Hi, I want us to build a heavy-lift transport drone: a battery-electric multirotor that carries slung loads up to 50 kg. The buyers are mountain contractors and relief crews who now carry cement, food and tools up on foot. It has to ride in a van, so keep it inside 1,150 x 1,150 mm and 1,000 mm high when packed. One person must get it ready and change batteries without tools. Two people lift it out, so no more than 35 kg with the batteries out. Take-off mass stays under 120 kg, and it must fly from a 3.2 m square pad.

It should hover for 18 minutes (0.3 h) with the full 50 kg, drawing 16 kW or less. Use the packs our customers already charge: 58.8 V full (51.8 V nominal), 66 Ah, 350 A continuous, 141 x 290 x 152 mm, 13 kg each. They fly in rain and dust, so the electrical parts need IP65. The load must let go by radio with the full weight on it, stay held if power fails, be reloaded by hand, and take a 1,500 N pull without damage. The pilot needs a forward picture and a warning of obstacles ahead. Some customers bolt on their own camera at the front, with four M4 screws at 68 x 72 mm.

We'll sell about 100 a year. I'd like parts and labour under 10,000 euros without batteries. We're a metalworking shop with some plastics work: we can't make carbon laminate, and at this volume I'll pay for small moulds but not for a big one.

The designer's answer:

**1. What the brief loads**

- At 120 kg, four rotors would each lift 294 N in hover. I size the structure for 500 N each, 1.7 times the weight in total, to leave thrust for control.
- The mass budget is 52 kg ready to fly. A first sum is nearer 60 kg: 58 kg of pieces, and 2 kg of wires and potting. So I work out power at 110 kg with the load on.
- Two packs hold 2 x 66 x 51.8 = 6.8 kWh. Eighteen minutes at 16 kW takes 4.8 kWh, or 70%. One pack holds 3.4 kWh and falls short; a third adds 13 kg for no need.
- At 16 kW the bus carries 16,000 / 51.8 = 309 A, rising to 16,000 / 46 = 348 A as the packs run down. One pack is good for 350 A, so if the other drops out it can carry hover only above 45.7 V. Whether it holds that at double current is to be tested.

**2. Four large rotors**

The pad limits the rotors. Four 1.4 m rotors on a 2,100 mm diagonal leave about 85 mm between tips and span 2.89 m. Their discs total 6.2 m².

Six rotors in a ring on the same pad shrink to about 1 m. They have 4.7 m² of disc, need about 14% more ideal power, and use two more drives. Eight rotors in stacked pairs could survive a failed drive but double the drives and their cost. The cost aim points to four, but one failed drive then brings the craft down. That stays open: the buyer must say whether it may, or pay for eight. Crews would work below it, so the manual keeps everyone out from under it: its route and drop site stay clear while it flies, and loads are hooked on with the rotors stopped.

**3. Arms that hang down**

With fixed arms the craft is over 1.6 m square even without blades, so the arms must fold. With an upright hinge pin, lift would bend the joint across the pin's own play. I use a level pin 31 mm below the arm's axis. Lift then closes the two joint faces on each other, and the latch only keeps them shut.

- The rotor is 577 mm from the pin: 500 x 0.577 = 289 N m. The faces bear 60 to 70 mm above the pin, which therefore sees 4 to 5 kN.
- An 8 mm 42CrMo4 pin in double shear carries 5 kN at 50 MPa. The harder case is an arm let go, which lands on its heel with an estimated 36 kN on the pin, or 360 MPa in shear. Bending governs: 36,000 N x 24 mm / 8 / 50.3 mm³ = 2,150 MPa, against 900 at yield. It needs a thicker pin, or a damper on the arm, before release.
- The pin is 723 mm above the floor. The hanging arm reaches 652 mm below it and clears the ground by 71 mm.
- A toggle lever with an adjustable link holds the arm level. It goes past centre, and a sprung catch drops under a beak on the sleeve. Estimated link force is 1.2 to 2 kN; the arm's own weight needs about 0.4 kN.

**4. Carrying lift to the centre**

Carbon is out, so the arm is 7075-T6 tube, 50 x 1.5 mm. At the sleeve's end the stress is 500 N x 510 mm / 2,690 mm³ = 95 MPa.

The arm root changes from a 76 x 50 mm box to a round spigot. Milling it from solid would start with a 5 kg billet, so it is an A356 investment casting, machined only at flanges, spigot and holes. Its weakest section lies just inboard of the spigot, where it is round with a 2.5 mm wall: 346 N m / 4,220 mm³ = 82 MPa. The 5 mm drain hole in the stretched underside peaks higher, at about 3 x 64 = 190 MPa, so its rim must be thickened or its fatigue worked out.

Two 7075 plates hold the roots, 2 mm below and 3 mm above. Lift pulls on the lower one and pushes on the upper: 500 x 866 / 52.5 = 8.2 kN at each root. Two 8 mm dowels per root take it in bearing, about 260 MPa on the lower plate.

**5. Direct drive and folding blades**

At 85% drive efficiency, 16 kW leaves 3.4 kW per shaft. At about 1,900 rpm that is 17 N m. A bought motor with a 26 mm stack is rated at exactly that, and gusts would overheat it. I take a 32 mm stack, good for 17 x 32 / 26 = 21 N m; its peak is 35 N m. At 55 rpm/V hover takes 98 A in the windings, so the speed controller is rated at 120 A, as 100 A would leave nothing to spare. There is no gearbox to maintain. Thrust passes through the upper 6003 bearing into a lip in the motor base.

Each blade turns on a steel bush between nylon washers. A disc spring gives about 2 N m of friction, so the blades stay where they are put along the hanging arm.

The speed controller sits on the tube in the rotor's wash, under a finned 6061 cover. Its motor plug mates as the motor slides onto the tube.

**6. Packs, hook and legs**

The packs sit side by side in a 316 mm square cage under the centre and slide out through a tail door with thumb screws. The cage stands on two cross rails between leaning legs.

The hook's end blocks rest on both rails, so the load does not hang from the cage's thin floor. Its jaw is held by a sprung pawl with no power. The jaw's tip carries a quarter of the load, which keeps release light: an estimated 0.6 N m at 50 kg, from a servo rated at 1 N m. At 1,500 N the jaw bends at 1,125 N x 18 mm / 261 mm³ = 78 MPa.

The legs' sockets share screws with the arm roots, so landing loads go straight into the castings.

**7. Wiring and weather**

Copper bus plates feed four keyed sockets. Two 16 mm² wires and a signal lead run inside each arm, through rubber bungs on both sides of the hinge, with slack in the root for folding. The ASA canopy only sheds rain; packs, plugs and avionics are sealed, and controllers are potted. A snout on the belly carries the camera and a range sensor, which looks ahead and 15 degrees down. The front shelf has the customers' 68 x 72 mm pattern.

**Making, for 100 a year**

- Laser-cut sheet: centre plates, cage panels, hook cheeks, copper buses, rubber bungs. No tooling.
- Sawn and drilled tube: arms, legs, skids, rails.
- Extrusion, then milling: motor mounts and controller clamps, 400 of each a year, which saves cutting the clamp's shape from solid.
- Milling and turning: hinge parts, hubs, motor bases and bells, shafts.
- Small moulds: leg tees, controller trays and rubber feet, all needed in hundreds.
- Canopy: vacuum formed over one raised tool, because a moulding tool this size is ruled out.
- Belly shell, motor guards, pack guides: nylon powder printing.
- Bought: motor parts, blades, controllers, packs, plugs, avionics, servo, standard fasteners.

**Assembly and service**

1. Build the cage floor with guides, posts and hook; clamp it to the rails; add walls and lid.
2. Add legs, sockets, skids, feet and camera shelf.
3. Build the bottom plate with roots, spacers, buses, pack sockets and belly shell; screw it to the leg sockets.
4. Clamp and rivet the knuckles. Build each arm on the bench, pin it on, and set its latch link with the two nuts.
5. Push in the root bungs, plug in the arms, and lower the top plate with its avionics over the dowels.
6. Fit canopy and propellers, then slide in the packs, plug them in and close the door.

In service the canopy comes off with four screws from below and a propeller with four. Pulling both pack plugs isolates the craft.

**Check against the brief**

- Packed size: met, about 1,050 x 1,010 x 890 mm including folded blades, within 1,150 x 1,150 x 1,000.
- Pad: met, 2.89 m over the blade tips, on 3.2 m.
- Take-off under 120 kg: to be weighed; the estimate is about 110 kg.
- Under 35 kg without packs: to be weighed. The estimate is about 34 kg with wires and potting, 8 kg over my budget and only 1 kg under the limit. Aluminium tube and sheet are part of the reason, and the longer motors add 1.4 kg.
- 50 kg payload, 18 minutes, 16 kW: to be tested. Ideal hover power at 110 kg is 9.1 kW at sea level, so the whole drive must reach 57%, and more in thin mountain air; the buyer's highest site, still to be asked, sets how much. The motors are rated 4 N m above what hover takes, which leaves room for gusts.
- Hook at 1,500 N and release under load: to be tested. Holding without power and reloading by hand: met by the pawl.
- 58.8 V packs: two fit, 290 mm wide in a cage 313 mm inside. Which plug they carry must be asked of the buyer.
- IP65: to be tested. It applies to the electrical parts, not to the canopy as a box.
- No tools in the field: met, with hand levers and thumb screws. One person getting it ready: to be tested, because of the levers' force.
- Forward picture and camera pattern: met. Warning of obstacles ahead: to be tested, once the ultrasonic sensor's reach is compared with the braking distance.
- Height above the ground: missed. Nothing measures it directly; the barometer only gives height over the take-off point. At a higher site the load could come down on the crew, so before release a second range sensor must look straight down, clear of the sling and its load, with a narrow beam that reaches well beyond them. Even the skids' ends are only 0.5 m from the hook, so a swinging load a metre wide would block a beam from anywhere on the frame. The sensor's place, probably out on an arm, its lead past the hinge and its reach have to be worked out from the buyer's longest sling and widest load. The model doesn't have this second sensor.
- Cost: not costed; parts and labour must be summed against the 10,000 euros before release. Laser-cut sheet, stock tube and the formed canopy serve it; the stronger motors add to it, and the second range sensor will too.
- Weak spots: no spare rotor, a fold pin that bends if an arm is let go, a highly stressed drain hole in each arm root, and a latch that depends on its link being set within about 0.1 mm, for which a gauge has yet to be designed.

design.py (build123d, millimetres) builds the pieces and their assembly, and ends with product, the parts list, where each made piece names the folder of its shop programs. Its other words: bodies: what moves as one, the first standing still; joins: how the copies of a body hold; joints: a tree, each at 0 in the pose drawn; holds_by: the pair that keeps a setting, or hand, or load; flexible: thin and springy; stops: copies that meet at the end of a range; loops: pins that close a linkage; followers: pushed along until they touch; springs: their two ends; cables: drawn only; order: each copy with the way it comes from, and how far; show: about six seconds of the product at work; carries: the load of its use; yearly: how many are made in a year; spec: the ratings, loads, sizes and flows of such a product; drives: what moves each axis; tools: tool points with their payload; balances: it walks, flies, swims or balances. Part 1 of 4:

FILE: design.py
"""Heavy-lift transport quadcopter, 50 kg payload, folded for transport. The nose points to -y."""
import functools
import math

from build123d import *


# ---------------------------------------------------------------- axes
ARM_ANGLES = (-45, 45, 135, 225)
ARM_Z = 754  # axis of the level arm
MOTOR_X = 1050  # half the motor diagonal
FACE_X = 479  # where knuckle and sleeve meet
FOLD_PIN = (-6, -31)  # from that face and the arm's axis
FOLD, FOLD_SQUEEZE = 90, 0.01  # passing centre, the toggle presses the arm a hair past level

# ---------------------------------------------------------------- screws and holes
# Every screw without a lock nut has a locking patch or medium threadlocker, which is not drawn
PITCH = {3: 0.5, 4: 0.7, 5: 0.8, 6: 1, 8: 1.25}
CLEAR = {3: 3.4, 4: 4.5, 5: 5.5, 6: 6.6, 8: 9}
CAP_HEAD = {3: (5.5, 3, 2.5), 4: (7, 4, 3), 5: (8.5, 5, 4), 6: (10, 6, 5)}  # ISO 4762: diameter, height, key
BUTTON_HEAD = {3: (5.7, 1.65, 2), 4: (7.6, 2.2, 2.5), 5: (9.5, 2.75, 3), 6: (10.5, 3.3, 4), 8: (14, 4.4, 5)}  # ISO 7380
LOCK_NUT = {3: (5.5, 2.4, 4), 4: (7, 3.2, 5), 5: (8, 4.7, 6.2)}  # ISO 10511: flats, hexagon, height
NUT, THIN_NUT = {4: (7, 3.2)}, {4: (7, 2), 8: (13, 4)}  # ISO 4032 and ISO 4035: flats, height
TAPPING_D, TAPPING_PILOT, TAPPING_HEAD = 2.9, 2.3, (5.5, 2.4)
RIVET_HOLE, DRAIN_D = 4.1, 5
CLAMP_PLAY = 0.1  # a clamp's bore over its tube
NYLON_PLAY = 0.2  # the same in nylon
SLIT = 2
LEAD_IN = 0.5
DRAFT = 1
DOWEL_PRESS, PIN_RUN = 0.02, 0.05  # a reamer under and over a dowel's size

# ---------------------------------------------------------------- canopy, from its rim
RIM_Z = 726
CANOPY_WALL, CANOPY_DRAFT, CANOPY_EDGE, FACET_EDGE = 1.6, 3, 5, 3
CREASE_Z = 57
CANOPY_PLAN = [(79, 243), (194, 128), (194, 108), (175, 82)]  # one quarter, at the crease; the tail mirrors the nose
BARREL_TOP, BARREL_R = 153, 358
CHEEK = [(84, 172), (141, 104), (208, 56)]
TROUGH = [(46, -236), (90, -135), (96, -70), (84, -25)]
TROUGH_FLOOR = [(-240, 62), (-135, 115), (-25, 154)]
NOSE_TOP = [(0, -194, 166), (20, -194, 166), (80, -66, 141)]
NOSE = [NOSE_TOP, [(20, -194, 160), (82, -66, 143), (54, -182, 112)], [(20, -194, 160), (54, -182, 112), (36, -219, 80)],
        [(36, -219, 80), (82, -66, 143), (45, -220, 40)], [(0, -194, 160), (20, -194, 160), (36, -219, 80)], [(0, -50, 0), (9, -50, 0), (0, -55, 100)]]
NOSE_PANEL = [NOSE_TOP, [(0, -224, 75), (29, -224, 75), (14, -203, 159)], [(0, -203, 159), (14, -203, 159), (14, -195, 166)],
              [(29, -224, 75), (14, -203, 159), (19, -185, 159)], [(0, -160, 0), (9, -160, 0), (0, -165, 100)]]
SCOOP_FLOOR = [(175, 0, 82), (175, 80, 82), (122, 0, 105)]
SCOOP_LIP = [SCOOP_FLOOR, [(175, 74, 82), (133, 54, 100), (176, 84, 70)], [(174.5, 0, 57), (174.5, 9, 57), (173, 0, 82)], [(110, 0, 0), (110, 9, 0), (110, 0, 9)]]
SCOOP_HOOD = [(170, -92, 84), (133, -76, 113), (119, -5, 132), (120, 66, 131), (168, 112, 82)]
DIMPLE_Y, DIMPLE, DIMPLE_DEPTH = 88, (52, 14), 3
NOTCH_R, NOTCH_L, NOTCH_TOP = 243, 40, 53.5  # behind the roots' collars
BRACKET, BRACKET_SCREW = (20, 30, 20), 13

# ---------------------------------------------------------------- centre frame
PLATE_T, TOP_T, PLATE_GAP = 2, 3, 2  # thrust stretches the bottom plate and squeezes the top one, 8 kN at each root
TOP_PLATE = [(62, 195), (76, 150), (152, 74)]  # one quarter, less the ear over the root
SPACER_D, SPACER_AT = 9, [(40, 185), (143, 40)]
HATCH_Y, HATCH = -85, (96, 70)
SIDE_HATCH_X, SIDE_HATCH = 98, (50, 84)
GROMMET_Y, GROMMET_HOLE, GROMMET_BARB, GROMMET = -108, 20, 1.3, (15, 25, 2)  # bore, flange, its thickness
FEED_AT = (72, 62)  # on either side
BELLY, BELLY_Y, BELLY_WALL, BELLY_R = (148, 334, 26), -5, 2, 24
BELLY_AT, BELLY_BOSS, BELLY_SEAT = (66, 100), 13, 4  # its screws go into four more spacers
SNOUT_W, SNOUT_Y = 56, -202  # carries camera and range sensor forward under the nose
EYE_X, EYE_Z, EYE_D, EYE_FLANGE, SENSOR_DIP, SENSOR_BOSS = 13, 11, 16, 20, 15, 3.5

# ---------------------------------------------------------------- arm root, from the craft's centre
ROOT_H, ROOT_WALL, ROOT_START = 50, 2.5, 152
ROOT_ROWS = [(238, 76, 5), (268, 73, 8), (298, 66, 13), (328, 56, 20), (358, 50, 24)]  # place, width, corner radius
COLLAR_T, COLLAR = 6.5, (90, 58)
ROOT_FLANGE_END, ROOT_FLANGE_W, ROOT_FLANGE_T, ROOT_BOLT_Y = 216, 104, 8, 44
ROOT_SCREWS = [(x, y) for x in (162, 206) for y in (-ROOT_BOLT_Y, ROOT_BOLT_Y)]
# Each dowel is pressed through both flanges, and both anodised plates slip over it; 4 kN bears with 250 MPa on the bottom plate and 80 MPa in the casting
ROOT_DOWELS, ROOT_DOWEL, DOWEL_SLIP = [(184, y) for y in (-ROOT_BOLT_Y, ROOT_BOLT_Y)], (8, 60), 0.1
SPIGOT_D, ROOT_DRAIN_X = 49, 330
SPIGOT_BORE, SPIGOT_TAPER = 40, (366, 402)  # the wall thickens inward between these places, ahead of the spigot's shoulder

# ---------------------------------------------------------------- fold joint, from its face
TUBE_D, TUBE_WALL = 50, 1.5
HINGE_D, HINGE_FLAT, HINGE_BLEND = 55, 28, 5.5
KNUCKLE_L, KNUCKLE_SHOULDER, KNUCKLE_BORE = 68, 22, 36
SLEEVE_L, SLEEVE_SHOULDER, SLEEVE_BORE, SLEEVE_KEEL_END = 61, 10, 36, 17
KEEL_W, KEEL_Z, EAR_L, CLAMP_Z, CLAMP_FROM_END = 16, -38, 26, -33.5, (6, 20)
SLEEVE_STRIP_R, SLEEVE_STRIP_D, KNUCKLE_PIT = 24.5, 8, (-5, -8, 2.5)
# The fork's ears stand 1.5 diameters round the pin, and tear out at 80 kN. Full thrust pulls with 5 kN; an arm that is let go
# lands on its heel with about 590 N m, which is 36 kN on the pin and 210 MPa on the stop
FORK_W, FORK_R, FORK_GAP, FORK_ROOF = 40, 12, 26.2, -20.5
EAR_ROOM = (7, -17)  # in the sleeve's face: depth and roof
LUG_W, LUG_R, HEEL, HEEL_ROOT = 24, 9.5, 20, 12.5  # the heel bears between its root and its tip, measured from the pin
SAW_D, SAW_Z, SLIT_L = 50, -47, 22  # the slitting saw's arc ends the slit
RIVET_X = 48
PIN_D, PIN_PLAY, PIN_PRESS, PIN_HEAD, CLIP_GROOVE, CENTRE_HOLE = 8, 0.04, 0.02, (12, 2.5), (6, 0.75), 2  # tight in the ears, so that it turns only in the bushes
BUSH_D, BUSH_BORE, BUSH_L, BUSH_FLANGE, BUSH_PRESS = 10, 8.1, 10, (15, 1), 0.03  # the press closes the bore to about 8.07
POWER_D, SIGNAL_D, POWER_Z, SIGNAL_Z, BUNG_T, BUNG_SQUEEZE = 7.5, 4, -8, 0, 5, 0.6  # the arm's wires, and the rubber bungs that grip them

# ---------------------------------------------------------------- toggle latch
LATCH_Z, LATCH_X, LINK_RISE, LATCH_PIN = 35, 4.5, 1, 4  # lever pin and link pin lie either side of the face, the link pin a little higher
RIB_W, RIB_Z = 12, 39.5
# Two nuts set the link 0.3 to 0.4 over its dead-centre length. Lever and link spring 0.135 mm a kN: 2.2 to 3 kN at centre, against 4.4 that buckle the link,
# and 1.2 to 2 kN at home, 9 degrees past it, where the knob lies on the tube and the catch drops under the sleeve's beak. The link is drawn as it is squeezed at centre
LEVER_REACH, LINK_SET, LINK_GAP = 78, 0.02, 5.2
LEVER_W, LEVER_GAP, LEVER_ROOF, LEVER_TOP, LEVER_CHANNEL_END, NUT_ACCESS = 18, 12.4, 8, 11.5, 86, 11
LEVER_OUTLINE = [(-10, LEVER_TOP), (-4.5, 1.5), (87, 1.5), (95, -1, 4), (103, 2.5, 1), (102, 5, 1), (96, 3.5, 4.5), (85, LEVER_TOP, 8)]
LEVER_EYE_R, LEVER_KNOB_R, BARREL_D, BARREL_FLATS, BARREL_FLAT_L, LINK_HOLE = 5, 6.5, 8, 6.5, 10, 4.1
EYE_BOLT_L = 75
CATCH_AT, CATCH_PIN, CATCH_T, CATCH_SWING = (66, 4.7), 2.5, 2, 20
CATCH_SLOT, CATCH_SLOT_W, CATCH_TAIL = (-12, -3), 2.5, 0.4
CATCH_WIRE, CATCH_COIL_R, CATCH_TURNS, CATCH_PITCH, CATCH_LEGS, CATCH_LEAN, CATCH_WIND = 0.6, 1.8, 14, 0.65, (7.8, 6), 12, 90  # its spring, 12 N mm
BEAK_L, BEAK_Z = 2.5, (28.5, 31)

# ---------------------------------------------------------------- drive unit, from where the motor's axis meets the tube's
MOUNT_L, MOUNT_D, MOUNT_WEB, MOUNT_WEB_T = 120, 56, 40, 3
MOUNT_FLANGE, MOUNT_FLANGE_T, MOUNT_NOSE = 80, 4, 42
MOUNT_KEEL_END, MOUNT_CLAMPS = 22, (-52, -20, 12)
MOUNT_SLOTS, MOUNT_RIVETS, RELIEF_Y, RELIEF_L = (-16, 20), (-34, 2), 22, 36
MOUNT_RIB_R, MOUNT_RIB_D, MOUNT_RIB_AT = 27.5, 4, 45
MOTOR_Z, MOTOR_SQUARE = 39, 66
GUARD, GUARD_X, GUARD_R, GUARD_T, GUARD_SEAT, GUARD_SCREWS = (126, 72), -14, 70, 3, 2, [(-36, 4.5), (-4, -4.5)]
ESC_X, ESC_W, ESC_R = (-219, -68), 60, 8
ESC_FLOOR, ESC_SPLIT, ESC_TOP, ESC_WALL, ESC_BEVEL = 28, 44, 66, 2.5, 5
ESC_SCREWS = [(x, y) for x in (-212, -75) for y in (-23, 23)]
ESC_CEILING, HOOD_CEILING, HOOD_END, ESC_SEAT, ESC_SINK_D, ESC_PILOT_L, GUARD_THREAD = 57, 61.5, -160, 52, 6.2, 10, 8
FIN_FIRST, FIN_PITCH, FIN_GAP, FIN_COUNT, FIN_ROOT = -152, 6, 3, 12, 59.5
GROOVE_X, GROOVE = (-213, -208.5, -204), (30, 2, 2)  # at the cover's inner end: length, width, depth
STRAP_X, STRAP_L, STRAP_SLOTS, STRAP_EYE, SKIRT_W = -155, 36, 12, (12, 4), 32
TRAY_BOSS, TRAY_THREAD = 10, 11
WIRE_X, WIRE_HOLE, TUBE_GROMMET = -112, 22, (18, 26, 1.5)
PHASE_W, PHASE_H, PHASE_PITCH, PHASE_PIN, PHASE_PLUG_END = 28, 10, 8.5, (6, 10), -52  # the motor plugs into the controller as it slides on
LAMP_L, LAMP_PLUG = 15, 10

# ---------------------------------------------------------------- motor, from its foot
MOTOR_D, FOOT_D, CONE_Z, BASE_H, BASE_FLOOR = 126, 104, 10, 13, 3
VENTS, VENT_R, VENT = 24, 56.5, (7, 9)
BASE_POCKET_R, BASE_RIB = 50, 12
SHOULDER_D, SHOULDER_Z, TOWER_D, TOWER_Z, LIP_D = 62, 27, 42, 54, 30
BEARING, JOURNAL_D, SEAT_D = (17, 35, 10), 17.005, 34.98  # 6003-2RS with C3 play, on k5 and in N7
BEARING_Z, CIRCLIP_GROOVE = (9, 42), (37, 1.6)  # DIN 472
STATOR_D, STACK, COIL_END, SLOTS, POLES, STATOR_WEB, STATOR_SCREW_R = 114, (19, 51), 4, 36, 42, 5, 26
RING_Z, RING_WALL, MAGNET_T = (14, 61.5), 2.5, 3
BELL_Z, BELL_CEILING, BELL_TOP, BELL_PAD_D, BELL_BOSS_D, BELL_RIM_R, BELL_RIBS = 56, 65, 67, 48, 22, 56, 6
FAN_SLOT_W, RING_SCREW_Z = 44, 58.5  # one slot between each two ribs: 920 mm2 clear of the ring, against 1,260 of vents
BALANCE_R, BALANCE_HOLE = 59, (3, 2.5)
SHAFT_HEAD, SHAFT_PRESS, RETAINER, STATOR_THREAD, RING_THREAD = (24, 3), 0.05, (22, 3), 9, 7

# ---------------------------------------------------------------- propeller
HUB_Z, HUB_T, HUB_R, HUB_END_R, HUB_BORE, HUB_CIRCLE = 69, 10, 24, 17, 12, 36
BLADE_PIVOT, BLADE_ROOT_R, BLADE_ROOT_T, BLADE_PIT = 48, 20, 17, (28, 3, 5)
BLADE_BUSH_D, BLADE_WASHER = 12, (30, 1)
DISC_SPRING, DISC_SPRING_SQUEEZE = (25, 12.2, 0.7, 1.6), 0.5  # DIN 2093 C: outside, bore, thickness, free height; 530 N as squeezed
HUB_PLATE_T, HUB_BOSS, HUB_SINK, HUB_SINK_D = 5, (28, 1.5), 2.5, 9.5
HUB_HOLLOW, BLADE_BOLT_HOLE = 20, 8.2
# place on the span, leading edge, trailing edge, thickness, pitch angle, height of the chord's middle
BLADE_ROWS = [(8, 16, -16, 15, 0, 8.5), (36, 25, -21, 13, 2, 8.5), (76, 39, -28, 11, 13, 6), (125, 51, -33, 9.5, 18, 4), (175, 50, -34, 8.5, 17, 4.5),
              (270, 45, -33, 7.5, 14, 5.5), (370, 40, -32, 6.5, 11, 6), (460, 35, -30, 5.5, 9, 6), (550, 30, -26, 4.5, 8, 6), (610, 27, -17, 3.5, 7, 6), (652, 26, -4, 2.2, 6, 6)]
BLADE_SPREAD, BLADE_SWINGS = 90, (204, 200)  # until the trailing or the leading edge meets the hub

# ---------------------------------------------------------------- landing gear
GEAR_D, GEAR_WALL, RAIL_D, RAIL_WALL = 28, 1, 22, 2
SKID_X, SKID_L, LEG_Y, LEG_LEAN = 384, 650, 135, 20
FOOT_OD, FOOT_L, FOOT_GROOVES, FOOT_GROOVE, FOOT_GRIP = 48, 82, (27, 55), (3, 2.5), 0.4
RAIL_Z, RAIL_L = 395, 456
TEE_WALL, TEE_L, TEE_BRANCH, TEE_EAR, TEE_GAP, TEE_SEAT = 3, 66, 62, 9, 1, 16.5
LEG_FOOT = GEAR_D / 2  # the leg stands on the skid
SOCKET_D, SOCKET_FLATS, SOCKET_L, SOCKET_FLOOR, SOCKET_LOBES, SOCKET_BOLT = 38, 36, 39, 8, 25, 32
SOCKET_CIRCLE, SOCKET_LOBE_AT, SOCKET_LOBE_W, SOCKET_BLEND, SOCKET_SLIT, SOCKET_THREAD = 46, (-11, 19.5), 15, 5.5, 3, 11
SOCKET_EAR, SOCKET_PINCH = -28, -23.5
SADDLE_X, SADDLE_T, SADDLE_D, SADDLE_SCREWS = 135, 10, 28, (7, -18)
SADDLE_SLIT, SADDLE_EAR, SADDLE_THREAD = 6, -5, 9

# ---------------------------------------------------------------- cage, packs and hook
CAGE, CAGE_Z, CAGE_H, PANEL_T, FLOOR_T, POST = 316, 416, 180, 1.5, 2, 10
END_SCREW, SIDE_SCREW = 14, 22  # from the ends of a post
SLOT_W, SLOT_ROW, SLOT_RISE = 12.5, 41, 44
END_SLOTS, END_SLOT_RUN, SIDE_SLOTS, SIDE_SLOT_RUN = (33, 74, 115), 24, (33, 73, 113), 40
LID_SLOTS = [((17, 35), (35, 17)), ((17, 83), (83, 17)), ((17, 131), (131, 17)), ((84, 100), (120, 136)), ((100, 84), (136, 120)), ((120, 62), (138, 80)), ((62, 120), (80, 138))]
LEAD_NOTCH_Y, LEAD_NOTCH_W, LEAD_NOTCH_R, TRIM_T, TRIM_GRIP = 30, 76, 12, 1.5, 5
SHELF_W, SHELF_L, SHELF_LAP, SHELF_T, SHELF_BEND_R, SHELF_FLANGE, SHELF_SCREWS = 86, 122, 18, 3, 3, (56, 28, 14), (-30, 30)
PACK, PACK_GAP, PACK_PLAY, PACK_GRIP = (141, 290, 152), 8, 0.5, (90, 64, 34, 14)  # its handle: width, height and depth of the well, and the bar
RUNNER_T, RUNNER_W, GUIDE_L, GUIDE_T, GUIDE_H, GUIDE_SCREWS, GUIDE_PILOT_L = 3, 20, 272, 7, 14, (-100, 0, 100), 9
DIVIDER_W, DIVIDER_SCREWS, MAST, MAST_WAY = 26, (-70, 10, 70), (7, 13), (4.4, 9)
PACK_STOP, PACK_STOP_AT = (12, 24, 12), (139.5, 48)
LEAD_X, LEAD_Y, LEAD_PITCH, LEAD_BEND_R, PLUG_Y = 22, 57, 22, 50, 129
HOOK_T, HOOK_GAP, HOOK_END, HOOK_DEPTH, THROAT_W, THROAT_Z = 4, 8.5, 113.5, 82, 16, -58  # below the cage's floor
HOOK_TONGUE, HOOK_TONGUE_H, HOOK_BOLT_X, HOOK_BAR, HOOK_BAR_W, HOOK_SCREWS = (77, 123.5), 22, (84, 107), (117, 141), 80, (30, 128)
JAW_AT, PAWL_AT, HOOK_PIN, JAW_T, PAWL_R = (-18, -71), (54, -48), 6, 8, 26
JAW_SWING, JAW_TAIL, JAW_LIFT, JAW_PAD, SHROUD = 75, (11, 4), 0.1, (35, 50, -21), (86, 88)
PAWL_SWING, PAWL_HUB, PAWL_ARM, PAWL_TAB, PAWL_STOP = 20, 7, (3.5, 40), (44, 4), 26
PAWL_BACK, PAWL_NOSE, PAWL_RAMP = (6, 14), 3, (5, 12)
PAWL_SPRING, PAWL_SPRING_L, PAWL_SPRING_UP = (12, 1, 5), (20, 30), 14  # outside, wire, coils; fitted and free: 13 N
SERVO, SERVO_AXIS, SERVO_HOLES, SERVO_STAND = (40.4, 20, 36.7), 10.1, (49.5, 10), 11.5  # standard servo case
SERVO_AT, SERVO_SWING, HORN_D, HORN_R, HORN_PIN, HORN_REST = (55, -18), 110, 20, 7, 3, 35
SERVO_LEAD_AT = (-30, -20)

# ---------------------------------------------------------------- electrics
BUS_T, BUS_R, BUS_TAIL_W, BUS_HEAD_W, BUS_POST, BUS_POST_Y = 2, 42, 42, (64, 76), (10, 12), 22
ARM_SOCKET, ARM_PLUG_L, POLE = (22, 26, 14), 28, 5.5
PACK_SOCKET, PACK_SOCKET_TOP, PACK_SOCKET_SCREW, PACK_PLUG_L, PACK_PIN, POLE_POST, POLE_THREAD = (24, 44), 10, 27, 32, (10, 12), 13, 12
PACK_SHROUD, PACK_PIN_SUNK = 2, 2  # the insulating wall round each of a pack's contacts, and how far the socket's pins lie behind its mouth
FEED_TAB, FEED_SCREW, FEED_RING, FEED_LUG, FEED_FUSE, FEED_D = (55, 14), (49, 8), (8, 0.8), (4, 9), (9, 32), 1.6
BOARD, BOARD_Y, BOARD_HOLE, STANDOFF_L = (120, 76, 1.6), 112, 4.5, 8
BOARD_INLET, BOARD_OUTLETS, BOARD_PLUG_Y, PLUG_PITCH = (32, 31), (-39, -13, 13, 39), -31, 2
PILOT, DAMPER, DAMPER_THREAD, DAMPER_AT = (62, 60, 22), 15, 5.5, (39, 21)
RADIO, RADIO_X, RADIO_SCREW, RADIO_PORT = (40, 64, 18), -102, 38, (13, 8)
GNSS_Y, GNSS, GNSS_SCREW = -160, (50, 44), 17
AERIAL_AT, AERIAL, AERIAL_STUD = [(-162, -58), (-60, 215)], (9, 80), (8, 9)  # they hang under the bottom plate, clear of the cage
STOP_AT, STOP_D, STOP_HEAD, STOP_CAP, STOP_THREAD, STOP_DEPTH, STOP_TAB, STOP_TRAVEL = (0, 205), 19, (22, 2), 14.5, 16, 30, (4.75, 7), 2.5

# ---------------------------------------------------------------- what follows from the sizes
LEAN = math.radians(LEG_LEAN)
SKID_Z = FOOT_OD / 2
DECK_Z = ARM_Z - ROOT_H / 2  # top of the bottom plate
KEEL_PLATE_Z, ROOF_Z = DECK_Z - PLATE_T, ARM_Z + ROOT_H / 2
TOP_Z = ROOF_Z + TOP_T
LEG_TOP = (KEEL_PLATE_Z - SKID_Z) / math.cos(LEAN)  # along the leg, from the skid's axis
LEG_RAIL = (RAIL_Z - SKID_Z) / math.cos(LEAN)
SOCKET_SHIFT = LEG_Y - (SKID_X - LEG_TOP * math.sin(LEAN))  # puts the socket's screws on the arm's diagonal
SOCKET_R = LEG_Y * math.sqrt(2)
SOCKET_SCREWS = [(SOCKET_R + x * SOCKET_CIRCLE / 2, y * SOCKET_CIRCLE / 2) for x, y in ((1, 0), (0, 1), (-1, 0), (0, -1))]
COLLAR_X = ROOT_ROWS[0][0]
TUBE_X = FACE_X + SLEEVE_SHOULDER
TUBE_L = MOTOR_X + MOUNT_L / 2 - TUBE_X
WALL_H = CAGE_H - FLOOR_T - PANEL_T
POST_AT = CAGE / 2 - PANEL_T - POST / 2
PACK_X, PACK_Z = (PACK[0] + PACK_GAP) / 2, CAGE_Z + FLOOR_T + RUNNER_T
GUIDE_X = PACK_X + PACK[0] / 2 + PACK_PLAY  # a side guide's inner face
FORK_END, FORK_Z = FOLD_PIN[0] - HEEL, FOLD_PIN[1] - FORK_R
LINK_Z = LATCH_Z + LINK_RISE
LINK_L = LEVER_REACH - math.hypot(2 * LATCH_X, LINK_RISE) + LINK_SET
PHASE_Z = MOTOR_Z + BASE_FLOOR + PHASE_H / 2
DRAIN_X = MOUNT_L / 2 - LAMP_PLUG - DRAIN_D / 2  # at the foot of the hanging tube
HUB_GAP = BLADE_ROOT_T + 2 * BLADE_WASHER[1] + DISC_SPRING[3] - DISC_SPRING_SQUEEZE
BUS_Z = (DECK_Z + BUS_POST[1], DECK_Z + 2 * BUS_POST[1] + BUS_T)  # undersides: minus, plus
BOARD_Z = TOP_Z + STANDOFF_L
PLUG_Z = KEEL_PLATE_Z - BELLY[2]
PILOT_Z = TOP_Z + DAMPER

LOW, HIGH = (Align.CENTER, Align.CENTER, Align.MIN), (Align.CENTER, Align.CENTER, Align.MAX)
UP, DOWN = (0, 0, 1), (0, 0, -1)


# ================================================================ features that many pieces share
def four(x, y):
    return [(sx * x, sy * y) for sx in (-1, 1) for sy in (-1, 1)]


def turned(point, degrees):
    c, s = math.cos(math.radians(degrees)), math.sin(math.radians(degrees))
    return point[0] * c - point[1] * s, point[0] * s + point[1] * c


def circle_of(radius, count, start=0):
    return [turned((radius, 0), start + 360 * k / count) for k in range(count)]


def on_arms(points):
    """Points of one arm, repeated for all four."""
    return [turned(point, angle) for angle in ARM_ANGLES for point in points]


def at_height(points, z):
    return [(x, y, z) for x, y in points]


def seat(point, way):
    """Where a fastener bears on the work, its shank pointing along way."""
    return Plane(point, z_dir=-Vector(way)).location


def seats(points, way):
    return [seat(point, way) for point in points]


def whole(quarter):
    """A closed outline from its quarter, which runs from the y axis to the x axis."""
    half = quarter + [(x, -y, *rest) for x, y, *rest in reversed(quarter)]
    return half + [(-x, -y, *rest) for x, y, *rest in half]


def outline(corners):
    """A sketch through corners (x, y) or (x, y, radius)."""
    with BuildSketch() as sketch:
        area = sum(a[0] * b[1] - a[1] * b[0] for a, b in zip(corners, corners[1:] + corners[:1]))
        Polygon(*[corner[:2] for corner in corners[::1 if area > 0 else -1]], align=None)
        for x, y, radius in (corner for corner in corners if len(corner) > 2):
            fillet(sketch.vertices().sort_by_distance((x, y, 0))[0], radius)
    return sketch.sketch


def corners_of(sketch, inside):
    """The sharp inside or outside corners of a sketch that is being built."""
    found = []
    for face in sketch.faces():
        for vertex in face.vertices():
            filled = sum(face.is_inside((vertex.X + x, vertex.Y + y, vertex.Z)) for x, y in circle_of(0.05, 24, 4))
            if (filled > 13) if inside else (filled < 11):
                found.append(vertex)
    return found


def slot(start, end, width, mode=Mode.SUBTRACT):
    SlotCenterPoint(tuple((a + b) / 2 for a, b in zip(start, end)), end, width, mode=mode)


def discs(points, diameter, mode=Mode.SUBTRACT):
    with Locations(*points):
        Circle(diameter / 2, mode=mode)


def block(x, y, z, mode=Mode.ADD):
    """A box between two values on each axis."""
    with Locations((min(x), min(y), min(z))):
        Box(abs(x[1] - x[0]), abs(y[1] - y[0]), abs(z[1] - z[0]), align=Align.MIN, mode=mode)


def either(width):
    return -width / 2, width / 2


def posts(points, way, diameter, length, mode=Mode.ADD):
    with Locations(*seats(points, way)):
        Cylinder(diameter / 2, length, align=HIGH, mode=mode)


def holes(points, way, diameter, depth):
    posts(points, way, diameter, depth, Mode.SUBTRACT)


def tapped(points, way, size, depth):
    """Blind threads, drilled three pitches deeper."""
    holes(points, way, size, depth)
    holes(points, way, round(size - PITCH[size], 1), depth + 3 * PITCH[size])


def lead_in(points, way, diameter):
    with Locations(*seats(points, way)):
        Cone(diameter / 2, diameter / 2 + LEAD_IN, LEAD_IN, align=HIGH, mode=Mode.SUBTRACT)


def spin(profile, mode=Mode.ADD):
    """Revolves (radius, height) corners about z."""
    revolve(Plane.XZ * outline(profile), Axis.Z, mode=mode)


def across(sketch, width, mode=Mode.ADD):
    """Extrudes a side view (x, z) evenly along y."""
    extrude(Plane.XZ * sketch, width / 2, both=True, mode=mode)


def along(sketch, x, mode=Mode.ADD):
    """Extrudes a section (y, z) between two values of x."""
    extrude(Plane.YZ.offset(x[0]) * sketch, x[1] - x[0], dir=(1, 0, 0), mode=mode)


def sheet(sketch, thickness):
    with BuildPart() as plate:
        extrude(sketch, thickness, dir=UP)
    return plate.part


def lathe_piece(profile):
    with BuildPart() as piece:
        spin(profile)
    return piece.part


# ================================================================ canopy
def facets(faces, inside, inset, mirror_axis=None):
    """A convex body round the point inside, bounded by planes through three corners each."""
    with BuildPart() as body:
        with Locations(inside):
            Box(400, 400, 400)
        for face in faces:
            for side in (1, -1):
                a, b, c = (Vector(*(v * (side if k == mirror_axis else 1) for k, v in enumerate(corner))) for corner in face)
                normal = (b - a).cross(c - a).normalized()
                normal *= -1 if normal.dot(Vector(inside) - a) > 0 else 1
                if side > 0 or (mirror_axis is not None and abs(tuple(normal)[mirror_axis]) > 1e-9):
                    split(bisect_by=Plane(a - normal * inset, z_dir=normal), keep=Keep.BOTTOM)
    return body.part


def bump(faces, inside, inset, mirror_axis):
    """A facetted body with rounded edges, which stands on the level of the crease."""
    with BuildPart() as body:
        add(facets(faces, inside, inset, mirror_axis))
        split(bisect_by=Plane.XY.offset(CREASE_Z - 2 - inset))
        fillet([edge for edge in body.edges() if edge.center().Z > CREASE_Z], FACET_EDGE - inset)
    return body.part


def skirt_plan(z, inset):
    """The skirt's outline at a height over the rim, set in from its outside."""
    with BuildSketch() as plan:
        add(outline(whole(CANOPY_PLAN)))
        offset(amount=(CREASE_Z - z) * math.tan(math.radians(CANOPY_DRAFT)) - inset / math.cos(math.radians(CANOPY_DRAFT)), kind=Kind.INTERSECTION)
    return plan.sketch


def widened(arc_points, by):
    arc = Edge.make_three_point_arc(*arc_points)
    return [arc.arc_center + (Vector(point) - arc.arc_center) * (1 + by / arc.radius) for point in arc_points]


def barrel_z(y):
    return BARREL_TOP - BARREL_R + math.sqrt(BARREL_R**2 - y**2)


def canopy_trough(inset):
    front, middle, back = widened(TROUGH_FLOOR, -inset)
    banks = [[(x0, y0, barrel_z(y0)), (x1, y1, barrel_z(y1)), (x0 + 6, y0, barrel_z(y0) + 10)] for (x0, y0), (x1, y1) in zip(TROUGH, TROUGH[1:])]
    with BuildPart() as trough:
        with BuildSketch(Plane.YZ):
            with BuildLine():
                ThreePointArc(front, middle, back)
                Polyline(back, (back.X, 175), (front.X, 175), front)
            make_face()
        extrude(amount=150, both=True)
        add(facets(banks, (0, -130, 150), -inset, 0), mode=Mode.INTERSECT)
    return trough.part


def canopy_scoops(inset):
    hood = [[a, b, (a[0] + 3, 0.96 * a[1], a[2] - 12)] for a, b in zip(SCOOP_HOOD, SCOOP_HOOD[1:])]
    with BuildPart() as scoops:
        add(facets([SCOOP_FLOOR, *hood], (160, 10, 110), -inset))
        mirror(about=Plane.YZ)
    return scoops.part


@functools.cache
def canopy_body(inset):
    """The solid under the canopy's outside or, set in by its wall, under its inside."""
    with BuildPart() as skirt:
        loft([Pos(0, 0, z) * skirt_plan(z, inset) for z in (-2 * inset, 180)], ruled=True)
    with BuildPart() as bumps:
        add(bump(SCOOP_LIP, (150, 0, 70), inset, 1))
        mirror(about=Plane.YZ)
        add(bump(NOSE, (0, -150, 100), inset, 0))
        add(bump(NOSE_PANEL, (0, -190, 110), inset, 0))
    top, middle, hem = widened(CHEEK, inset)
    with BuildPart() as body:
        add(skirt.part)
        with Locations(Location((0, 0, BARREL_TOP - BARREL_R), (0, 90, 0))):
            Cylinder(BARREL_R - inset, 500, mode=Mode.INTERSECT)
        with BuildSketch(Plane.XZ):
            with BuildLine():
                ThreePointArc(top, middle, hem)
                Polyline(hem, (hem.X, -10), (0, -10), (0, top.Y), top)
            make_face()
            mirror(about=Plane.YZ)
        extrude(amount=300, both=True, mode=Mode.INTERSECT)
        recess_x = CANOPY_PLAN[-1][0]
        soft = [edge for edge in body.edges() if edge.center().Z > 1 and (abs(edge.center().Y) > CANOPY_PLAN[2][1] + 12 or abs(edge.center().X) < recess_x - 30)]
        fillet([edge for edge in soft if abs(edge.center().X) < CANOPY_PLAN[1][0] - 8], CANOPY_EDGE - inset)
        add(canopy_trough(inset), mode=Mode.SUBTRACT)
        add(bumps.part)
        add(canopy_scoops(inset), mode=Mode.SUBTRACT)
        dimple = Plane((0, DIMPLE_Y, barrel_z(DIMPLE_Y) - DIMPLE_DEPTH - inset), x_dir=(1, 0, 0), z_dir=(0, DIMPLE_Y, barrel_z(DIMPLE_Y) - BARREL_TOP + BARREL_R))
        with BuildSketch(dimple):
            SlotOverall(DIMPLE[0] + inset, DIMPLE[1] + inset)
        extrude(amount=10, taper=-40, mode=Mode.SUBTRACT)
    return body.part


def make_canopy():
    with BuildPart() as canopy:
        add(canopy_body(0))
        add(canopy_body(CANOPY_WALL), mode=Mode.SUBTRACT)
        with BuildSketch():
            with PolarLocations(NOTCH_R, len(ARM_ANGLES), ARM_ANGLES[0]):
                SlotCenterToCenter(NOTCH_L, SAW_D, rotation=90)
        extrude(amount=NOTCH_TOP, mode=Mode.SUBTRACT)
    return canopy.part


def bracket_places():
    """On the inside of the skirt, at nose, tail and both sides; x points inward."""
    room = (CREASE_Z + RIM_Z - DECK_Z) * math.tan(math.radians(CANOPY_DRAFT)) - CANOPY_WALL / math.cos(math.radians(CANOPY_DRAFT))
    return [Rot(0, 0, angle) * Pos(-reach - room, 0, DECK_Z) for angle, reach in zip((0, 90, 180, 270), 2 * (CANOPY_PLAN[-1][0], CANOPY_PLAN[0][1]))]


def make_canopy_bracket():
    deep, wide, high = BRACKET
    lean = high * math.tan(math.radians(CANOPY_DRAFT))
    with BuildPart() as bracket:
        across(outline([(0, 0), (deep, 0), (deep, high / 2 + 2, 2), (lean + 3, high), (lean, high)]), wide)
        holes([(BRACKET_SCREW, 0, 0)], UP, 5, 9)  # M4 heat-set insert
    return bracket.part


# ================================================================ centre frame
def outer_spacers():
    return [point for x, y in SPACER_AT for point in four(x, y)]


def spacer_points():
    return outer_spacers() + four(*BELLY_AT)


def pack_socket_screws():
    return [(x, PLUG_Y + y) for x, y in four(LEAD_X, PACK_SOCKET_SCREW)]


def feed_holes():
    return [(x, FEED_AT[1]) for x in (-FEED_AT[0], FEED_AT[0])]


def board_screws():
    return four(BOARD[0] / 2 - BOARD_HOLE, BOARD[1] / 2 - BOARD_HOLE)


def dowelled(plan, thickness):
    with BuildPart() as plate:
        extrude(plan, thickness, dir=UP)
        holes(at_height(on_arms(ROOT_DOWELS), 0), UP, ROOT_DOWEL[0] + DOWEL_SLIP, thickness)
    return plate.part


def bottom_plate_plan():
    with BuildSketch() as plate:
        add(skirt_plan(KEEL_PLATE_Z - RIM_Z, CANOPY_WALL + PLATE_GAP))
        fillet(plate.vertices(), 6)
        discs(on_arms(ROOT_SCREWS + SOCKET_SCREWS), CLEAR[5])
        discs(spacer_points() + [(0, BUS_POST_Y), (0, -BUS_POST_Y)] + [tuple((place * Pos(BRACKET_SCREW, 0)).position)[:2] for place in bracket_places()], CLEAR[4])
        discs(pack_socket_screws(), CLEAR[3])
        discs([(0, GROMMET_Y)], GROMMET_HOLE)
        discs(AERIAL_AT, AERIAL_STUD[0] + 0.2)
        discs([STOP_AT], STOP_D + 0.2)
        with Locations((-LEAD_X, PLUG_Y), (LEAD_X, PLUG_Y)):
            RectangleRounded(PACK_SOCKET[0] + 0.6, PACK_SOCKET[1] + 0.6, 2, mode=Mode.SUBTRACT)
    return plate.sketch


def make_bottom_plate():
    return dowelled(bottom_plate_plan(), PLATE_T)


def top_plate_plan():
    ear = [(*turned((ROOT_FLANGE_END, side * ROOT_FLANGE_W / 2), 45), 5) for side in (1, -1)]
    with BuildSketch() as plate:
        add(outline(whole([(*corner, 8) for corner in TOP_PLATE[:2]] + ear + [(*corner, 8) for corner in TOP_PLATE[2:]])))
        discs(on_arms(ROOT_SCREWS), CLEAR[5])
        discs(spacer_points() + four(*DAMPER_AT), CLEAR[4])
        discs([(x, BOARD_Y + y) for x, y in board_screws()] + radio_screws() + gnss_screws(), CLEAR[3])
        discs(feed_holes(), GROMMET_HOLE)
        with Locations((0, HATCH_Y)):
            RectangleRounded(*HATCH, 14, mode=Mode.SUBTRACT)
        with Locations((SIDE_HATCH_X, 0)):
            RectangleRounded(*SIDE_HATCH, 14, mode=Mode.SUBTRACT)
    return plate.sketch


def make_top_plate():
    return dowelled(top_plate_plan(), TOP_T)


SPACER_THREAD = 10
SPACER_PROFILE = [(0, 0), (SPACER_D / 2 - LEAD_IN, 0), (SPACER_D / 2, LEAD_IN), (SPACER_D / 2, ROOT_H - LEAD_IN), (SPACER_D / 2 - LEAD_IN, ROOT_H), (0, ROOT_H)]


def make_spacer():
    with BuildPart() as spacer:
        spin(SPACER_PROFILE)
        tapped([(0, 0, 0)], UP, 4, SPACER_THREAD)
        tapped([(0, 0, ROOT_H)], DOWN, 4, SPACER_THREAD)
    return spacer.part


SENSOR_WAY = (0, *turned((1, 0), SENSOR_DIP))  # into the shell
CAMERA_SEAT = (-EYE_X, SNOUT_Y, EYE_Z - BELLY[2])
SENSOR_SEAT = (EYE_X, SNOUT_Y - SENSOR_BOSS, EYE_Z - BELLY[2])


def make_belly_shell():
    wide, long, deep = BELLY
    with BuildPart() as shell:
        with BuildSketch() as plan:
            with Locations((0, BELLY_Y)):
                RectangleRounded(wide, long, BELLY_R)
            with Locations((0, SNOUT_Y)):
                RectangleRounded(SNOUT_W, -SNOUT_Y, 4, align=(Align.CENTER, Align.MIN))
            fillet(corners_of(plan, inside=True), 8)
        extrude(amount=-deep)
        fillet(shell.edges().group_by(Axis.Z)[0], 3)
        offset(amount=-BELLY_WALL, openings=shell.faces().sort_by(Axis.Z)[-1])
        for y in either(2 * BELLY_AT[1]):
            block(either(wide - 2), (y - 1, y + 1), (1 - deep, 7 - deep))
        posts(at_height(four(*BELLY_AT), 0), DOWN, BELLY_BOSS, deep - 1)
        holes(at_height(four(*BELLY_AT), 0), DOWN, CLEAR[4], BELLY_SEAT)
        holes(at_height(four(*BELLY_AT), -BELLY_SEAT), DOWN, 8.4, deep)
        posts([SENSOR_SEAT], SENSOR_WAY, EYE_FLANGE, 8)
        holes([SENSOR_SEAT], SENSOR_WAY, EYE_D + NYLON_PLAY, 10)
        holes([CAMERA_SEAT], (0, 1, 0), EYE_D + NYLON_PLAY, 5)
        with BuildSketch(Plane.XY.offset(-deep)):
            with Locations((-LEAD_X, PLUG_Y), (LEAD_X, PLUG_Y)):
                RectangleRounded(PACK_SOCKET[0] + 1, PACK_SOCKET[1] + 1, 2.5)
            with Locations((0, SERVO_LEAD_AT[0])):
                SlotOverall(MAST_WAY[1], MAST_WAY[0], rotation=90)
        extrude(amount=BELLY_WALL, mode=Mode.SUBTRACT)
    return shell.part


def root_body(wall):
    """The root's outside or, with its wall, the room in it. Its origin is the middle of the collar's face."""
    def section(width, radius):
        with BuildSketch() as shape:
            RectangleRounded(width - 2 * wall, ROOT_H - 2 * wall, radius - wall)
        return shape.sketch

    shapes = [(x - COLLAR_X, section(width, radius)) for x, width, radius in ROOT_ROWS]
    mouth, end = FACE_X - KNUCKLE_L - COLLAR_X, FACE_X - KNUCKLE_SHOULDER - COLLAR_X
    with BuildPart() as body:
        loft([Plane.YZ.offset(x) * shape for x, shape in shapes])
        along(shapes[0][1], (ROOT_START - COLLAR_X, 0))
        along(shapes[-1][1], (shapes[-1][0], mouth))
        posts([(mouth, 0, 0)], (1, 0, 0), SPIGOT_D - 2 * wall, end - mouth)
    return body.part


def root_room():
    """The hollow in the root. It narrows to the spigot's bore without a step, and its core draws toward the craft's centre."""
    start, full, end = (x - COLLAR_X for x in (*SPIGOT_TAPER, FACE_X))
    lining = outline([(start, SPIGOT_D / 2 - 1), (full, SPIGOT_BORE / 2), (end, SPIGOT_BORE / 2), (end, ROOT_H), (start, ROOT_H)])
    with BuildPart() as room:
        add(root_body(ROOT_WALL))
        revolve(lining, Axis.X, mode=Mode.SUBTRACT)
    return room.part


def root_outside():
    inner = (ROOT_START - COLLAR_X, ROOT_FLANGE_END - COLLAR_X)
    with BuildSketch() as flanges:
        Rectangle(ROOT_FLANGE_W, ROOT_H)
        with Locations(*[(y, 0) for y in either(ROOT_FLANGE_W)]):
            RectangleRounded(ROOT_FLANGE_W - ROOT_ROWS[0][1], ROOT_H - 2 * ROOT_FLANGE_T, 2, mode=Mode.SUBTRACT)
    with BuildPart() as root:
        add(root_body(0))
        with BuildSketch(Plane.YZ):
            RectangleRounded(*COLLAR, 5)
        extrude(amount=-COLLAR_T)
        for x in (0, -COLLAR_T):
            fillet([edge for edge in root.edges().filter_by_position(Axis.X, x - 0.1, x + 0.1) if abs(edge.center().Y) < COLLAR[0] / 2 - 3 and abs(edge.center().Z) < COLLAR[1] / 2 - 2], 2)
        along(flanges.sketch, inner)
    return root.part


DRIVER_HOLE = 9.5


def root_holes():
    """The plates' screws, their dowels and the leg socket's screws, from the collar's face."""
    return [[(x - COLLAR_X, y) for x, y in points] for points in (ROOT_SCREWS, ROOT_DOWELS, SOCKET_SCREWS)]


def make_arm_root():
    flange, dowels, socket = root_holes()
    with BuildPart() as root:
        add(root_outside())
        add(root_room(), mode=Mode.SUBTRACT)
        chamfer(root.edges().group_by(Axis.X)[-1].sort_by(SortBy.RADIUS)[-1], LEAD_IN)
        holes(at_height(flange, ROOT_H / 2), DOWN, 5, ROOT_H)
        holes(at_height(dowels, ROOT_H / 2), DOWN, ROOT_DOWEL[0] - DOWEL_PRESS, ROOT_H)
        lead_in(at_height(dowels, ROOT_H / 2), DOWN, ROOT_DOWEL[0] - DOWEL_PRESS)
        holes([(ROOT_DRAIN_X - COLLAR_X, 0, -ROOT_H / 2)], UP, DRAIN_D, ROOT_WALL + 1)
        holes(at_height(socket, -ROOT_H / 2), UP, CLEAR[5], ROOT_WALL)
        holes(at_height(socket, ROOT_H / 2), DOWN, DRIVER_HOLE, ROOT_WALL)
        holes([(FACE_X - RIVET_X - COLLAR_X, ROOT_H, 0)], (0, -1, 0), RIVET_HOLE, 2 * ROOT_H)
    return root.part


def bung(plan):
    """Pressed into a bore, it shuts out the rain and grips the arm's three wires."""
    with BuildSketch() as face:
        add(plan)
        discs([(-POLE, POWER_Z), (POLE, POWER_Z)], POWER_D)
        discs([(0, SIGNAL_Z)], SIGNAL_D)
    return sheet(face.sketch, BUNG_T)


def make_root_bung():
    _, wide, radius = ROOT_ROWS[0]
    inset = ROOT_WALL - BUNG_SQUEEZE / 2
    with BuildSketch() as plan:
        RectangleRounded(wide - 2 * inset, ROOT_H - 2 * inset, radius - inset)
    return bung(plan.sketch)


def make_sleeve_bung():
    with BuildSketch() as plan:
        Circle((SLEEVE_BORE + BUNG_SQUEEZE) / 2)
    return bung(plan.sketch)


# ================================================================ fold joint and latch
def hinge_section(keel_w, keel_z, strips=False):
    with BuildSketch() as section:
        Circle(HINGE_D / 2)
        Rectangle(keel_w, -keel_z, align=(Align.CENTER, Align.MAX))
        Rectangle(RIB_W, RIB_Z + LINK_RISE, align=(Align.CENTER, Align.MIN))
        if strips:
            discs([(side * y, z) for side in (1, -1) for y, z in (turned((SLEEVE_STRIP_R, 0), 45), turned((SLEEVE_STRIP_R, 0), -35))], SLEEVE_STRIP_D, Mode.ADD)
        fillet(corners_of(section, inside=True), HINGE_BLEND)
    return section.sketch


def clamp_screws(end):
    """Along the keel, from the open end of knuckle (negative) or sleeve."""
    return [end - math.copysign(x, end) for x in CLAMP_FROM_END]


def pinch(places, z=CLAMP_Z):
    """Clearance through the near half of a slit keel, thread in the far half."""
    holes([(x, KEEL_W / 2, z) for x in places], (0, -1, 0), CLEAR[4], KEEL_W / 2)
    holes([(x, 0, z) for x in places], (0, -1, 0), 4, KEEL_W / 2 + 1)


def slit_keel(end):
    with BuildSketch() as cut:
        slot((2 * end, SAW_Z), (end - math.copysign(SLIT_L, end), SAW_Z), SAW_D, Mode.ADD)
    across(cut.sketch, SLIT, Mode.SUBTRACT)
    pinch(clamp_screws(end))
    holes([(math.copysign(RIVET_X, end), HINGE_D, 0)], (0, -1, 0), RIVET_HOLE, 2 * HINGE_D)


def fork_gap():
    return outline([(-FORK_GAP / 2, -50), (FORK_GAP / 2, -50), (FORK_GAP / 2, FORK_ROOF, 3.1), (-FORK_GAP / 2, FORK_ROOF, 3.1)])


def knuckle_side():
    end, ear, (pin_x, pin_z) = -KNUCKLE_L, EAR_L - KNUCKLE_L, FOLD_PIN
    tangent = turned((FORK_R, 0), -115)
    with BuildSketch() as side:
        add(outline([(end, HINGE_FLAT), (end, KEEL_Z, 2), (ear, KEEL_Z, 2), (ear, -HINGE_FLAT, HINGE_BLEND), (FORK_END, -HINGE_FLAT, HINGE_BLEND), (FORK_END, -35),
                     (pin_x + tangent[0], pin_z + tangent[1]), (0, pin_z), (0, RIB_Z, 4.4), (-7.5, RIB_Z, 4.5), (-17, HINGE_FLAT, HINGE_BLEND)]))
        discs([FOLD_PIN], 2 * FORK_R, Mode.ADD)
        fillet([corner for corner in corners_of(side, inside=True) if corner.X > pin_x], HINGE_BLEND)
    return side.sketch


def make_hinge_knuckle():
    end, (pin_x, pin_z), (pit_x, pit_z, pit_d) = -KNUCKLE_L, FOLD_PIN, KNUCKLE_PIT
    with BuildPart() as knuckle:
        along(hinge_section(KEEL_W, KEEL_Z), (end, FORK_END))
        along(hinge_section(FORK_W, FORK_Z), (FORK_END, pin_x + FORK_R))
        across(knuckle_side(), 2 * HINGE_D, Mode.INTERSECT)
        holes([(end, 0, 0)], (1, 0, 0), SPIGOT_D + CLAMP_PLAY, KNUCKLE_L - KNUCKLE_SHOULDER)
        lead_in([(end, 0, 0)], (1, 0, 0), SPIGOT_D + CLAMP_PLAY)
        holes([(0, 0, 0)], (-1, 0, 0), KNUCKLE_BORE, KNUCKLE_L)
        lead_in([(0, 0, 0)], (-1, 0, 0), KNUCKLE_BORE)
        block((0, FORK_R), either(FORK_GAP), (FORK_Z, 0), Mode.SUBTRACT)
        along(fork_gap(), (pin_x - HEEL_ROOT, 0), Mode.SUBTRACT)
        block((FORK_END - HINGE_BLEND, 0), either(FORK_GAP), (FORK_Z, pin_z), Mode.SUBTRACT)  # its roof is the heel's stop
        holes([(pin_x, FORK_W, pin_z)], (0, -1, 0), PIN_D, 2 * FORK_W)
        lead_in([(pin_x, FORK_W / 2, pin_z)], (0, -1, 0), PIN_D)
        holes([(-LATCH_X, RIB_W, LATCH_Z)], (0, -1, 0), LATCH_PIN - DOWEL_PRESS, 2 * RIB_W)
        holes([(pit_x, HINGE_D / 2, pit_z)], (0, -1, 0), pit_d, 4)
        slit_keel(end)
    return knuckle.part


def sleeve_side():
    end, ear, (pin_x, pin_z), (beak_low, beak_top) = SLEEVE_L, SLEEVE_L - EAR_L, FOLD_PIN, BEAK_Z
    heel_z, lug_top, tip = pin_z - HEEL, RIB_Z + LINK_RISE, end + BEAK_L
    beak = [(end - 14, HINGE_FLAT, HINGE_BLEND), (end - 6, beak_top, 3), (tip - 1, beak_top), (tip, beak_top - 1), (tip, beak_low), (end, beak_low)]
    with BuildSketch() as side:
        add(outline([(end, KEEL_Z, 2), (ear, KEEL_Z, 2), (ear, -HINGE_FLAT, HINGE_BLEND), (14, -HINGE_FLAT, HINGE_BLEND), (2, heel_z, 2), (pin_x, heel_z),
                     (pin_x, pin_z + LUG_R), (0, pin_z + LUG_R), (0, lug_top, 4.4), (7.5, lug_top, 4.5), (22, HINGE_FLAT, HINGE_BLEND), *beak]))
        discs([FOLD_PIN], 2 * LUG_R, Mode.ADD)
        fillet([corner for corner in corners_of(side, inside=True) if corner.Y < pin_z], 3.1)
    return side.sketch


def ear_rooms():
    """Either side of the lug, in the sleeve's face."""
    with BuildSketch() as rooms:
        for side in (1, -1):
            add(outline([(side * LUG_W / 2, -HINGE_D), (side * LUG_W / 2, EAR_ROOM[1], 3.1), (side * HINGE_D, EAR_ROOM[1]), (side * HINGE_D, -HINGE_D)]))
    return rooms.sketch

def make_hinge_sleeve():
    end, (pin_x, pin_z) = SLEEVE_L, FOLD_PIN
    heel_z = pin_z - HEEL
    with BuildPart() as sleeve:
        along(hinge_section(KEEL_W, KEEL_Z, strips=True), (SLEEVE_KEEL_END, end + BEAK_L))
        along(hinge_section(LUG_W, heel_z, strips=True), (0, SLEEVE_KEEL_END))
        block((pin_x - LUG_R, 0), either(LUG_W), (heel_z, pin_z + LUG_R))
        across(sleeve_side(), 2 * HINGE_D, Mode.INTERSECT)
        along(ear_rooms(), (0, EAR_ROOM[0]), Mode.SUBTRACT)
        holes([(end, 0, 0)], (-1, 0, 0), TUBE_D + CLAMP_PLAY, SLEEVE_L - SLEEVE_SHOULDER)
        lead_in([(end, 0, 0)], (-1, 0, 0), TUBE_D + CLAMP_PLAY)
        holes([(0, 0, 0)], (1, 0, 0), SLEEVE_BORE, SLEEVE_L)
        lead_in([(0, 0, 0)], (1, 0, 0), SLEEVE_BORE)
        block((0, end + BEAK_L), either(LINK_GAP), (HINGE_FLAT, LINK_Z + RIB_W), Mode.SUBTRACT)
        holes([(pin_x, LUG_W, pin_z)], (0, -1, 0), BUSH_D, 2 * LUG_W)
        for side in (1, -1):
            lead_in([(pin_x, side * LUG_W / 2, pin_z)], (0, -side, 0), BUSH_D)
        holes([(LATCH_X, RIB_W, LINK_Z)], (0, -1, 0), LATCH_PIN - DOWEL_PRESS, 2 * RIB_W)
        slit_keel(end)
    return sleeve.part


def fold_pin_profile():
    shank, groove, tip = (PIN_D + PIN_PRESS) / 2, -FORK_W - 0.1, -FORK_W - 3
    return [(0, PIN_HEAD[1]), (PIN_HEAD[0] / 2 - LEAD_IN, PIN_HEAD[1]), (PIN_HEAD[0] / 2, PIN_HEAD[1] - LEAD_IN), (PIN_HEAD[0] / 2, 0), (shank, 0), (shank, groove), (CLIP_GROOVE[0] / 2, groove),
            (CLIP_GROOVE[0] / 2, groove - CLIP_GROOVE[1]), (shank, groove - CLIP_GROOVE[1]), (shank, tip + LEAD_IN), (shank - LEAD_IN, tip), (0, tip)]


def make_fold_pin():  # quenched and tempered bar, 900 MPa at yield; groove for DIN 6799 size 6
    corners = fold_pin_profile()
    tip = corners[-1][1]
    return lathe_piece([*corners[:-1], (CENTRE_HOLE * math.tan(math.radians(30)), tip), (0, tip + CENTRE_HOLE)])


def fold_bush_profile():
    bore, outside, flange = BUSH_BORE / 2, (BUSH_D + BUSH_PRESS) / 2, BUSH_FLANGE[0] / 2
    return [(bore, BUSH_FLANGE[1]), (flange, BUSH_FLANGE[1]), (flange, 0), (outside, 0), (outside, 0.6 - BUSH_L), (outside - 0.3, -BUSH_L), (bore, -BUSH_L)]


def make_fold_bush():
    return lathe_piece(fold_bush_profile())


def lever_channel():
    return outline([(-20, -LEVER_GAP / 2), (LEVER_CHANNEL_END, -LEVER_GAP / 2, 3.1), (LEVER_CHANNEL_END, LEVER_GAP / 2, 3.1), (-20, LEVER_GAP / 2)])


def catch_slot():
    return [(CATCH_AT[0] + x, (LEVER_GAP - CATCH_SLOT_W) / 2) for x in CATCH_SLOT]


def make_latch_lever():
    """Its origin is the pin on the knuckle."""
    with BuildSketch() as side:
        add(outline(LEVER_OUTLINE))
        discs([(0, 0)], 2 * LEVER_EYE_R, Mode.ADD)
        discs([(LEVER_REACH, 0)], 2 * LEVER_KNOB_R, Mode.ADD)
        fillet([corner for corner in corners_of(side, inside=True) if corner.X < LEVER_OUTLINE[2][0]], 1.6)
    with BuildPart() as lever:
        across(side.sketch, LEVER_W)
        extrude(Pos(0, 0, LEVER_ROOF) * lever_channel(), 20, dir=DOWN, mode=Mode.SUBTRACT)
        holes([(0, LEVER_W, 0)], (0, -1, 0), LATCH_PIN + PIN_RUN, 2 * LEVER_W)
        holes([(LEVER_REACH, LEVER_W, 0)], (0, -1, 0), BARREL_D, 2 * LEVER_W)
        holes([(CATCH_AT[0], LEVER_W, CATCH_AT[1])], (0, -1, 0), CATCH_PIN - DOWEL_PRESS, 2 * LEVER_W)
        with BuildSketch(Plane.XY.offset(LEVER_ROOF)):
            slot(*catch_slot(), CATCH_SLOT_W, Mode.ADD)
            discs([(LEVER_REACH, 0)], NUT_ACCESS, Mode.ADD)  # for a socket on the outer nut, while the arm hangs
        extrude(amount=LEVER_TOP - LEVER_ROOF, mode=Mode.SUBTRACT)
    return lever.part


def latch_barrel_profile():
    radius, end = (BARREL_D - PIN_PLAY) / 2, LEVER_W / 2
    return [(0, -end), (radius - LEAD_IN, -end), (radius, LEAD_IN - end), (radius, end - LEAD_IN), (radius - LEAD_IN, end), (0, end)]


def make_latch_barrel():
    """The link passes through it, and a nut bears on each flat. Quenched and tempered bar."""
    with BuildPart() as barrel:
        spin(latch_barrel_profile())
        for side in (1, -1):
            block((side * BARREL_FLATS / 2, side * BARREL_D), either(BARREL_D), either(BARREL_FLAT_L), Mode.SUBTRACT)
        holes([(BARREL_D, 0, 0)], (-1, 0, 0), LINK_HOLE, 2 * BARREL_D)
    return barrel.part


def make_latch_catch():
    """Its slanted foot rides over the sleeve's beak and drops 2 mm under it; the thumb frees it by the button. Tail and shoulder stop on the lever's roof."""
    roof, top, back, swing = LEVER_ROOF - CATCH_AT[1], LEVER_TOP - CATCH_AT[1] + 3, 5.3, math.radians(CATCH_SWING)
    shoulder = (back, (roof - back * math.sin(swing)) / math.cos(swing))
    hook = [(back, -9.6, 1), (3.2, -10.8, 0.6), (0.2, -8.7), (0.2, -8.2), (2.7, -8.2, 0.3), (2.7, -4.3, 1), (-2.5, -3.4, 2)]
    tail = [(-5, CATCH_TAIL, 1), (-16, CATCH_TAIL, 1), (-16, roof, 0.5), (-9, roof, 0.3), (-9, top, 1), (-3.5, top, 1), (-3.5, 3, 0.3), (0.6, 3, 2)]
    with BuildSketch() as side:
        add(outline([shoulder, *hook, *tail]))
        discs([(0, 0)], CATCH_PIN + 0.2)
    return sheet(side.sketch, CATCH_T)


CATCH_COIL_Z = CATCH_T + CATCH_WIRE / 2 + 0.1  # the middle of its first turn


def catch_spring_path():
    """The wire's corners, in the catch's frame: the tip under the tail, the knee, both ends of the coil, and the tip on the lever's roof."""
    far = CATCH_COIL_Z + CATCH_TURNS * CATCH_PITCH
    stations = ((-CATCH_LEGS[0], CATCH_WIRE / 2), (-CATCH_LEGS[0], CATCH_COIL_Z), (0, CATCH_COIL_Z), (0, far), (CATCH_LEGS[1], far))
    return [Vector(*turned((x, CATCH_COIL_R), CATCH_LEAN), z) for x, z in stations]


def make_catch_spring():
    tip, knee, first, last, toe = catch_spring_path()
    with BuildPart() as spring:
        with BuildLine() as leg:
            FilletPolyline(tip, knee, first, radius=1.5 * CATCH_WIRE)
        with BuildSketch(Plane(tip, z_dir=UP)):
            Circle(CATCH_WIRE / 2)
        sweep(path=leg.line)
        posts([last], toe - last, CATCH_WIRE, CATCH_LEGS[1])
        posts([(0, 0, first.Z - CATCH_WIRE / 2 - 0.02)], UP, 2 * CATCH_COIL_R + CATCH_WIRE + 0.04, last.Z - first.Z + CATCH_WIRE + 0.04)
        holes([(0, 0, 0)], UP, 2 * CATCH_COIL_R - CATCH_WIRE - 0.04, LEVER_W)
    return spring.part


TUBE_RIVETS = [FACE_X + RIVET_X, *(MOTOR_X + x for x in MOUNT_RIVETS)]
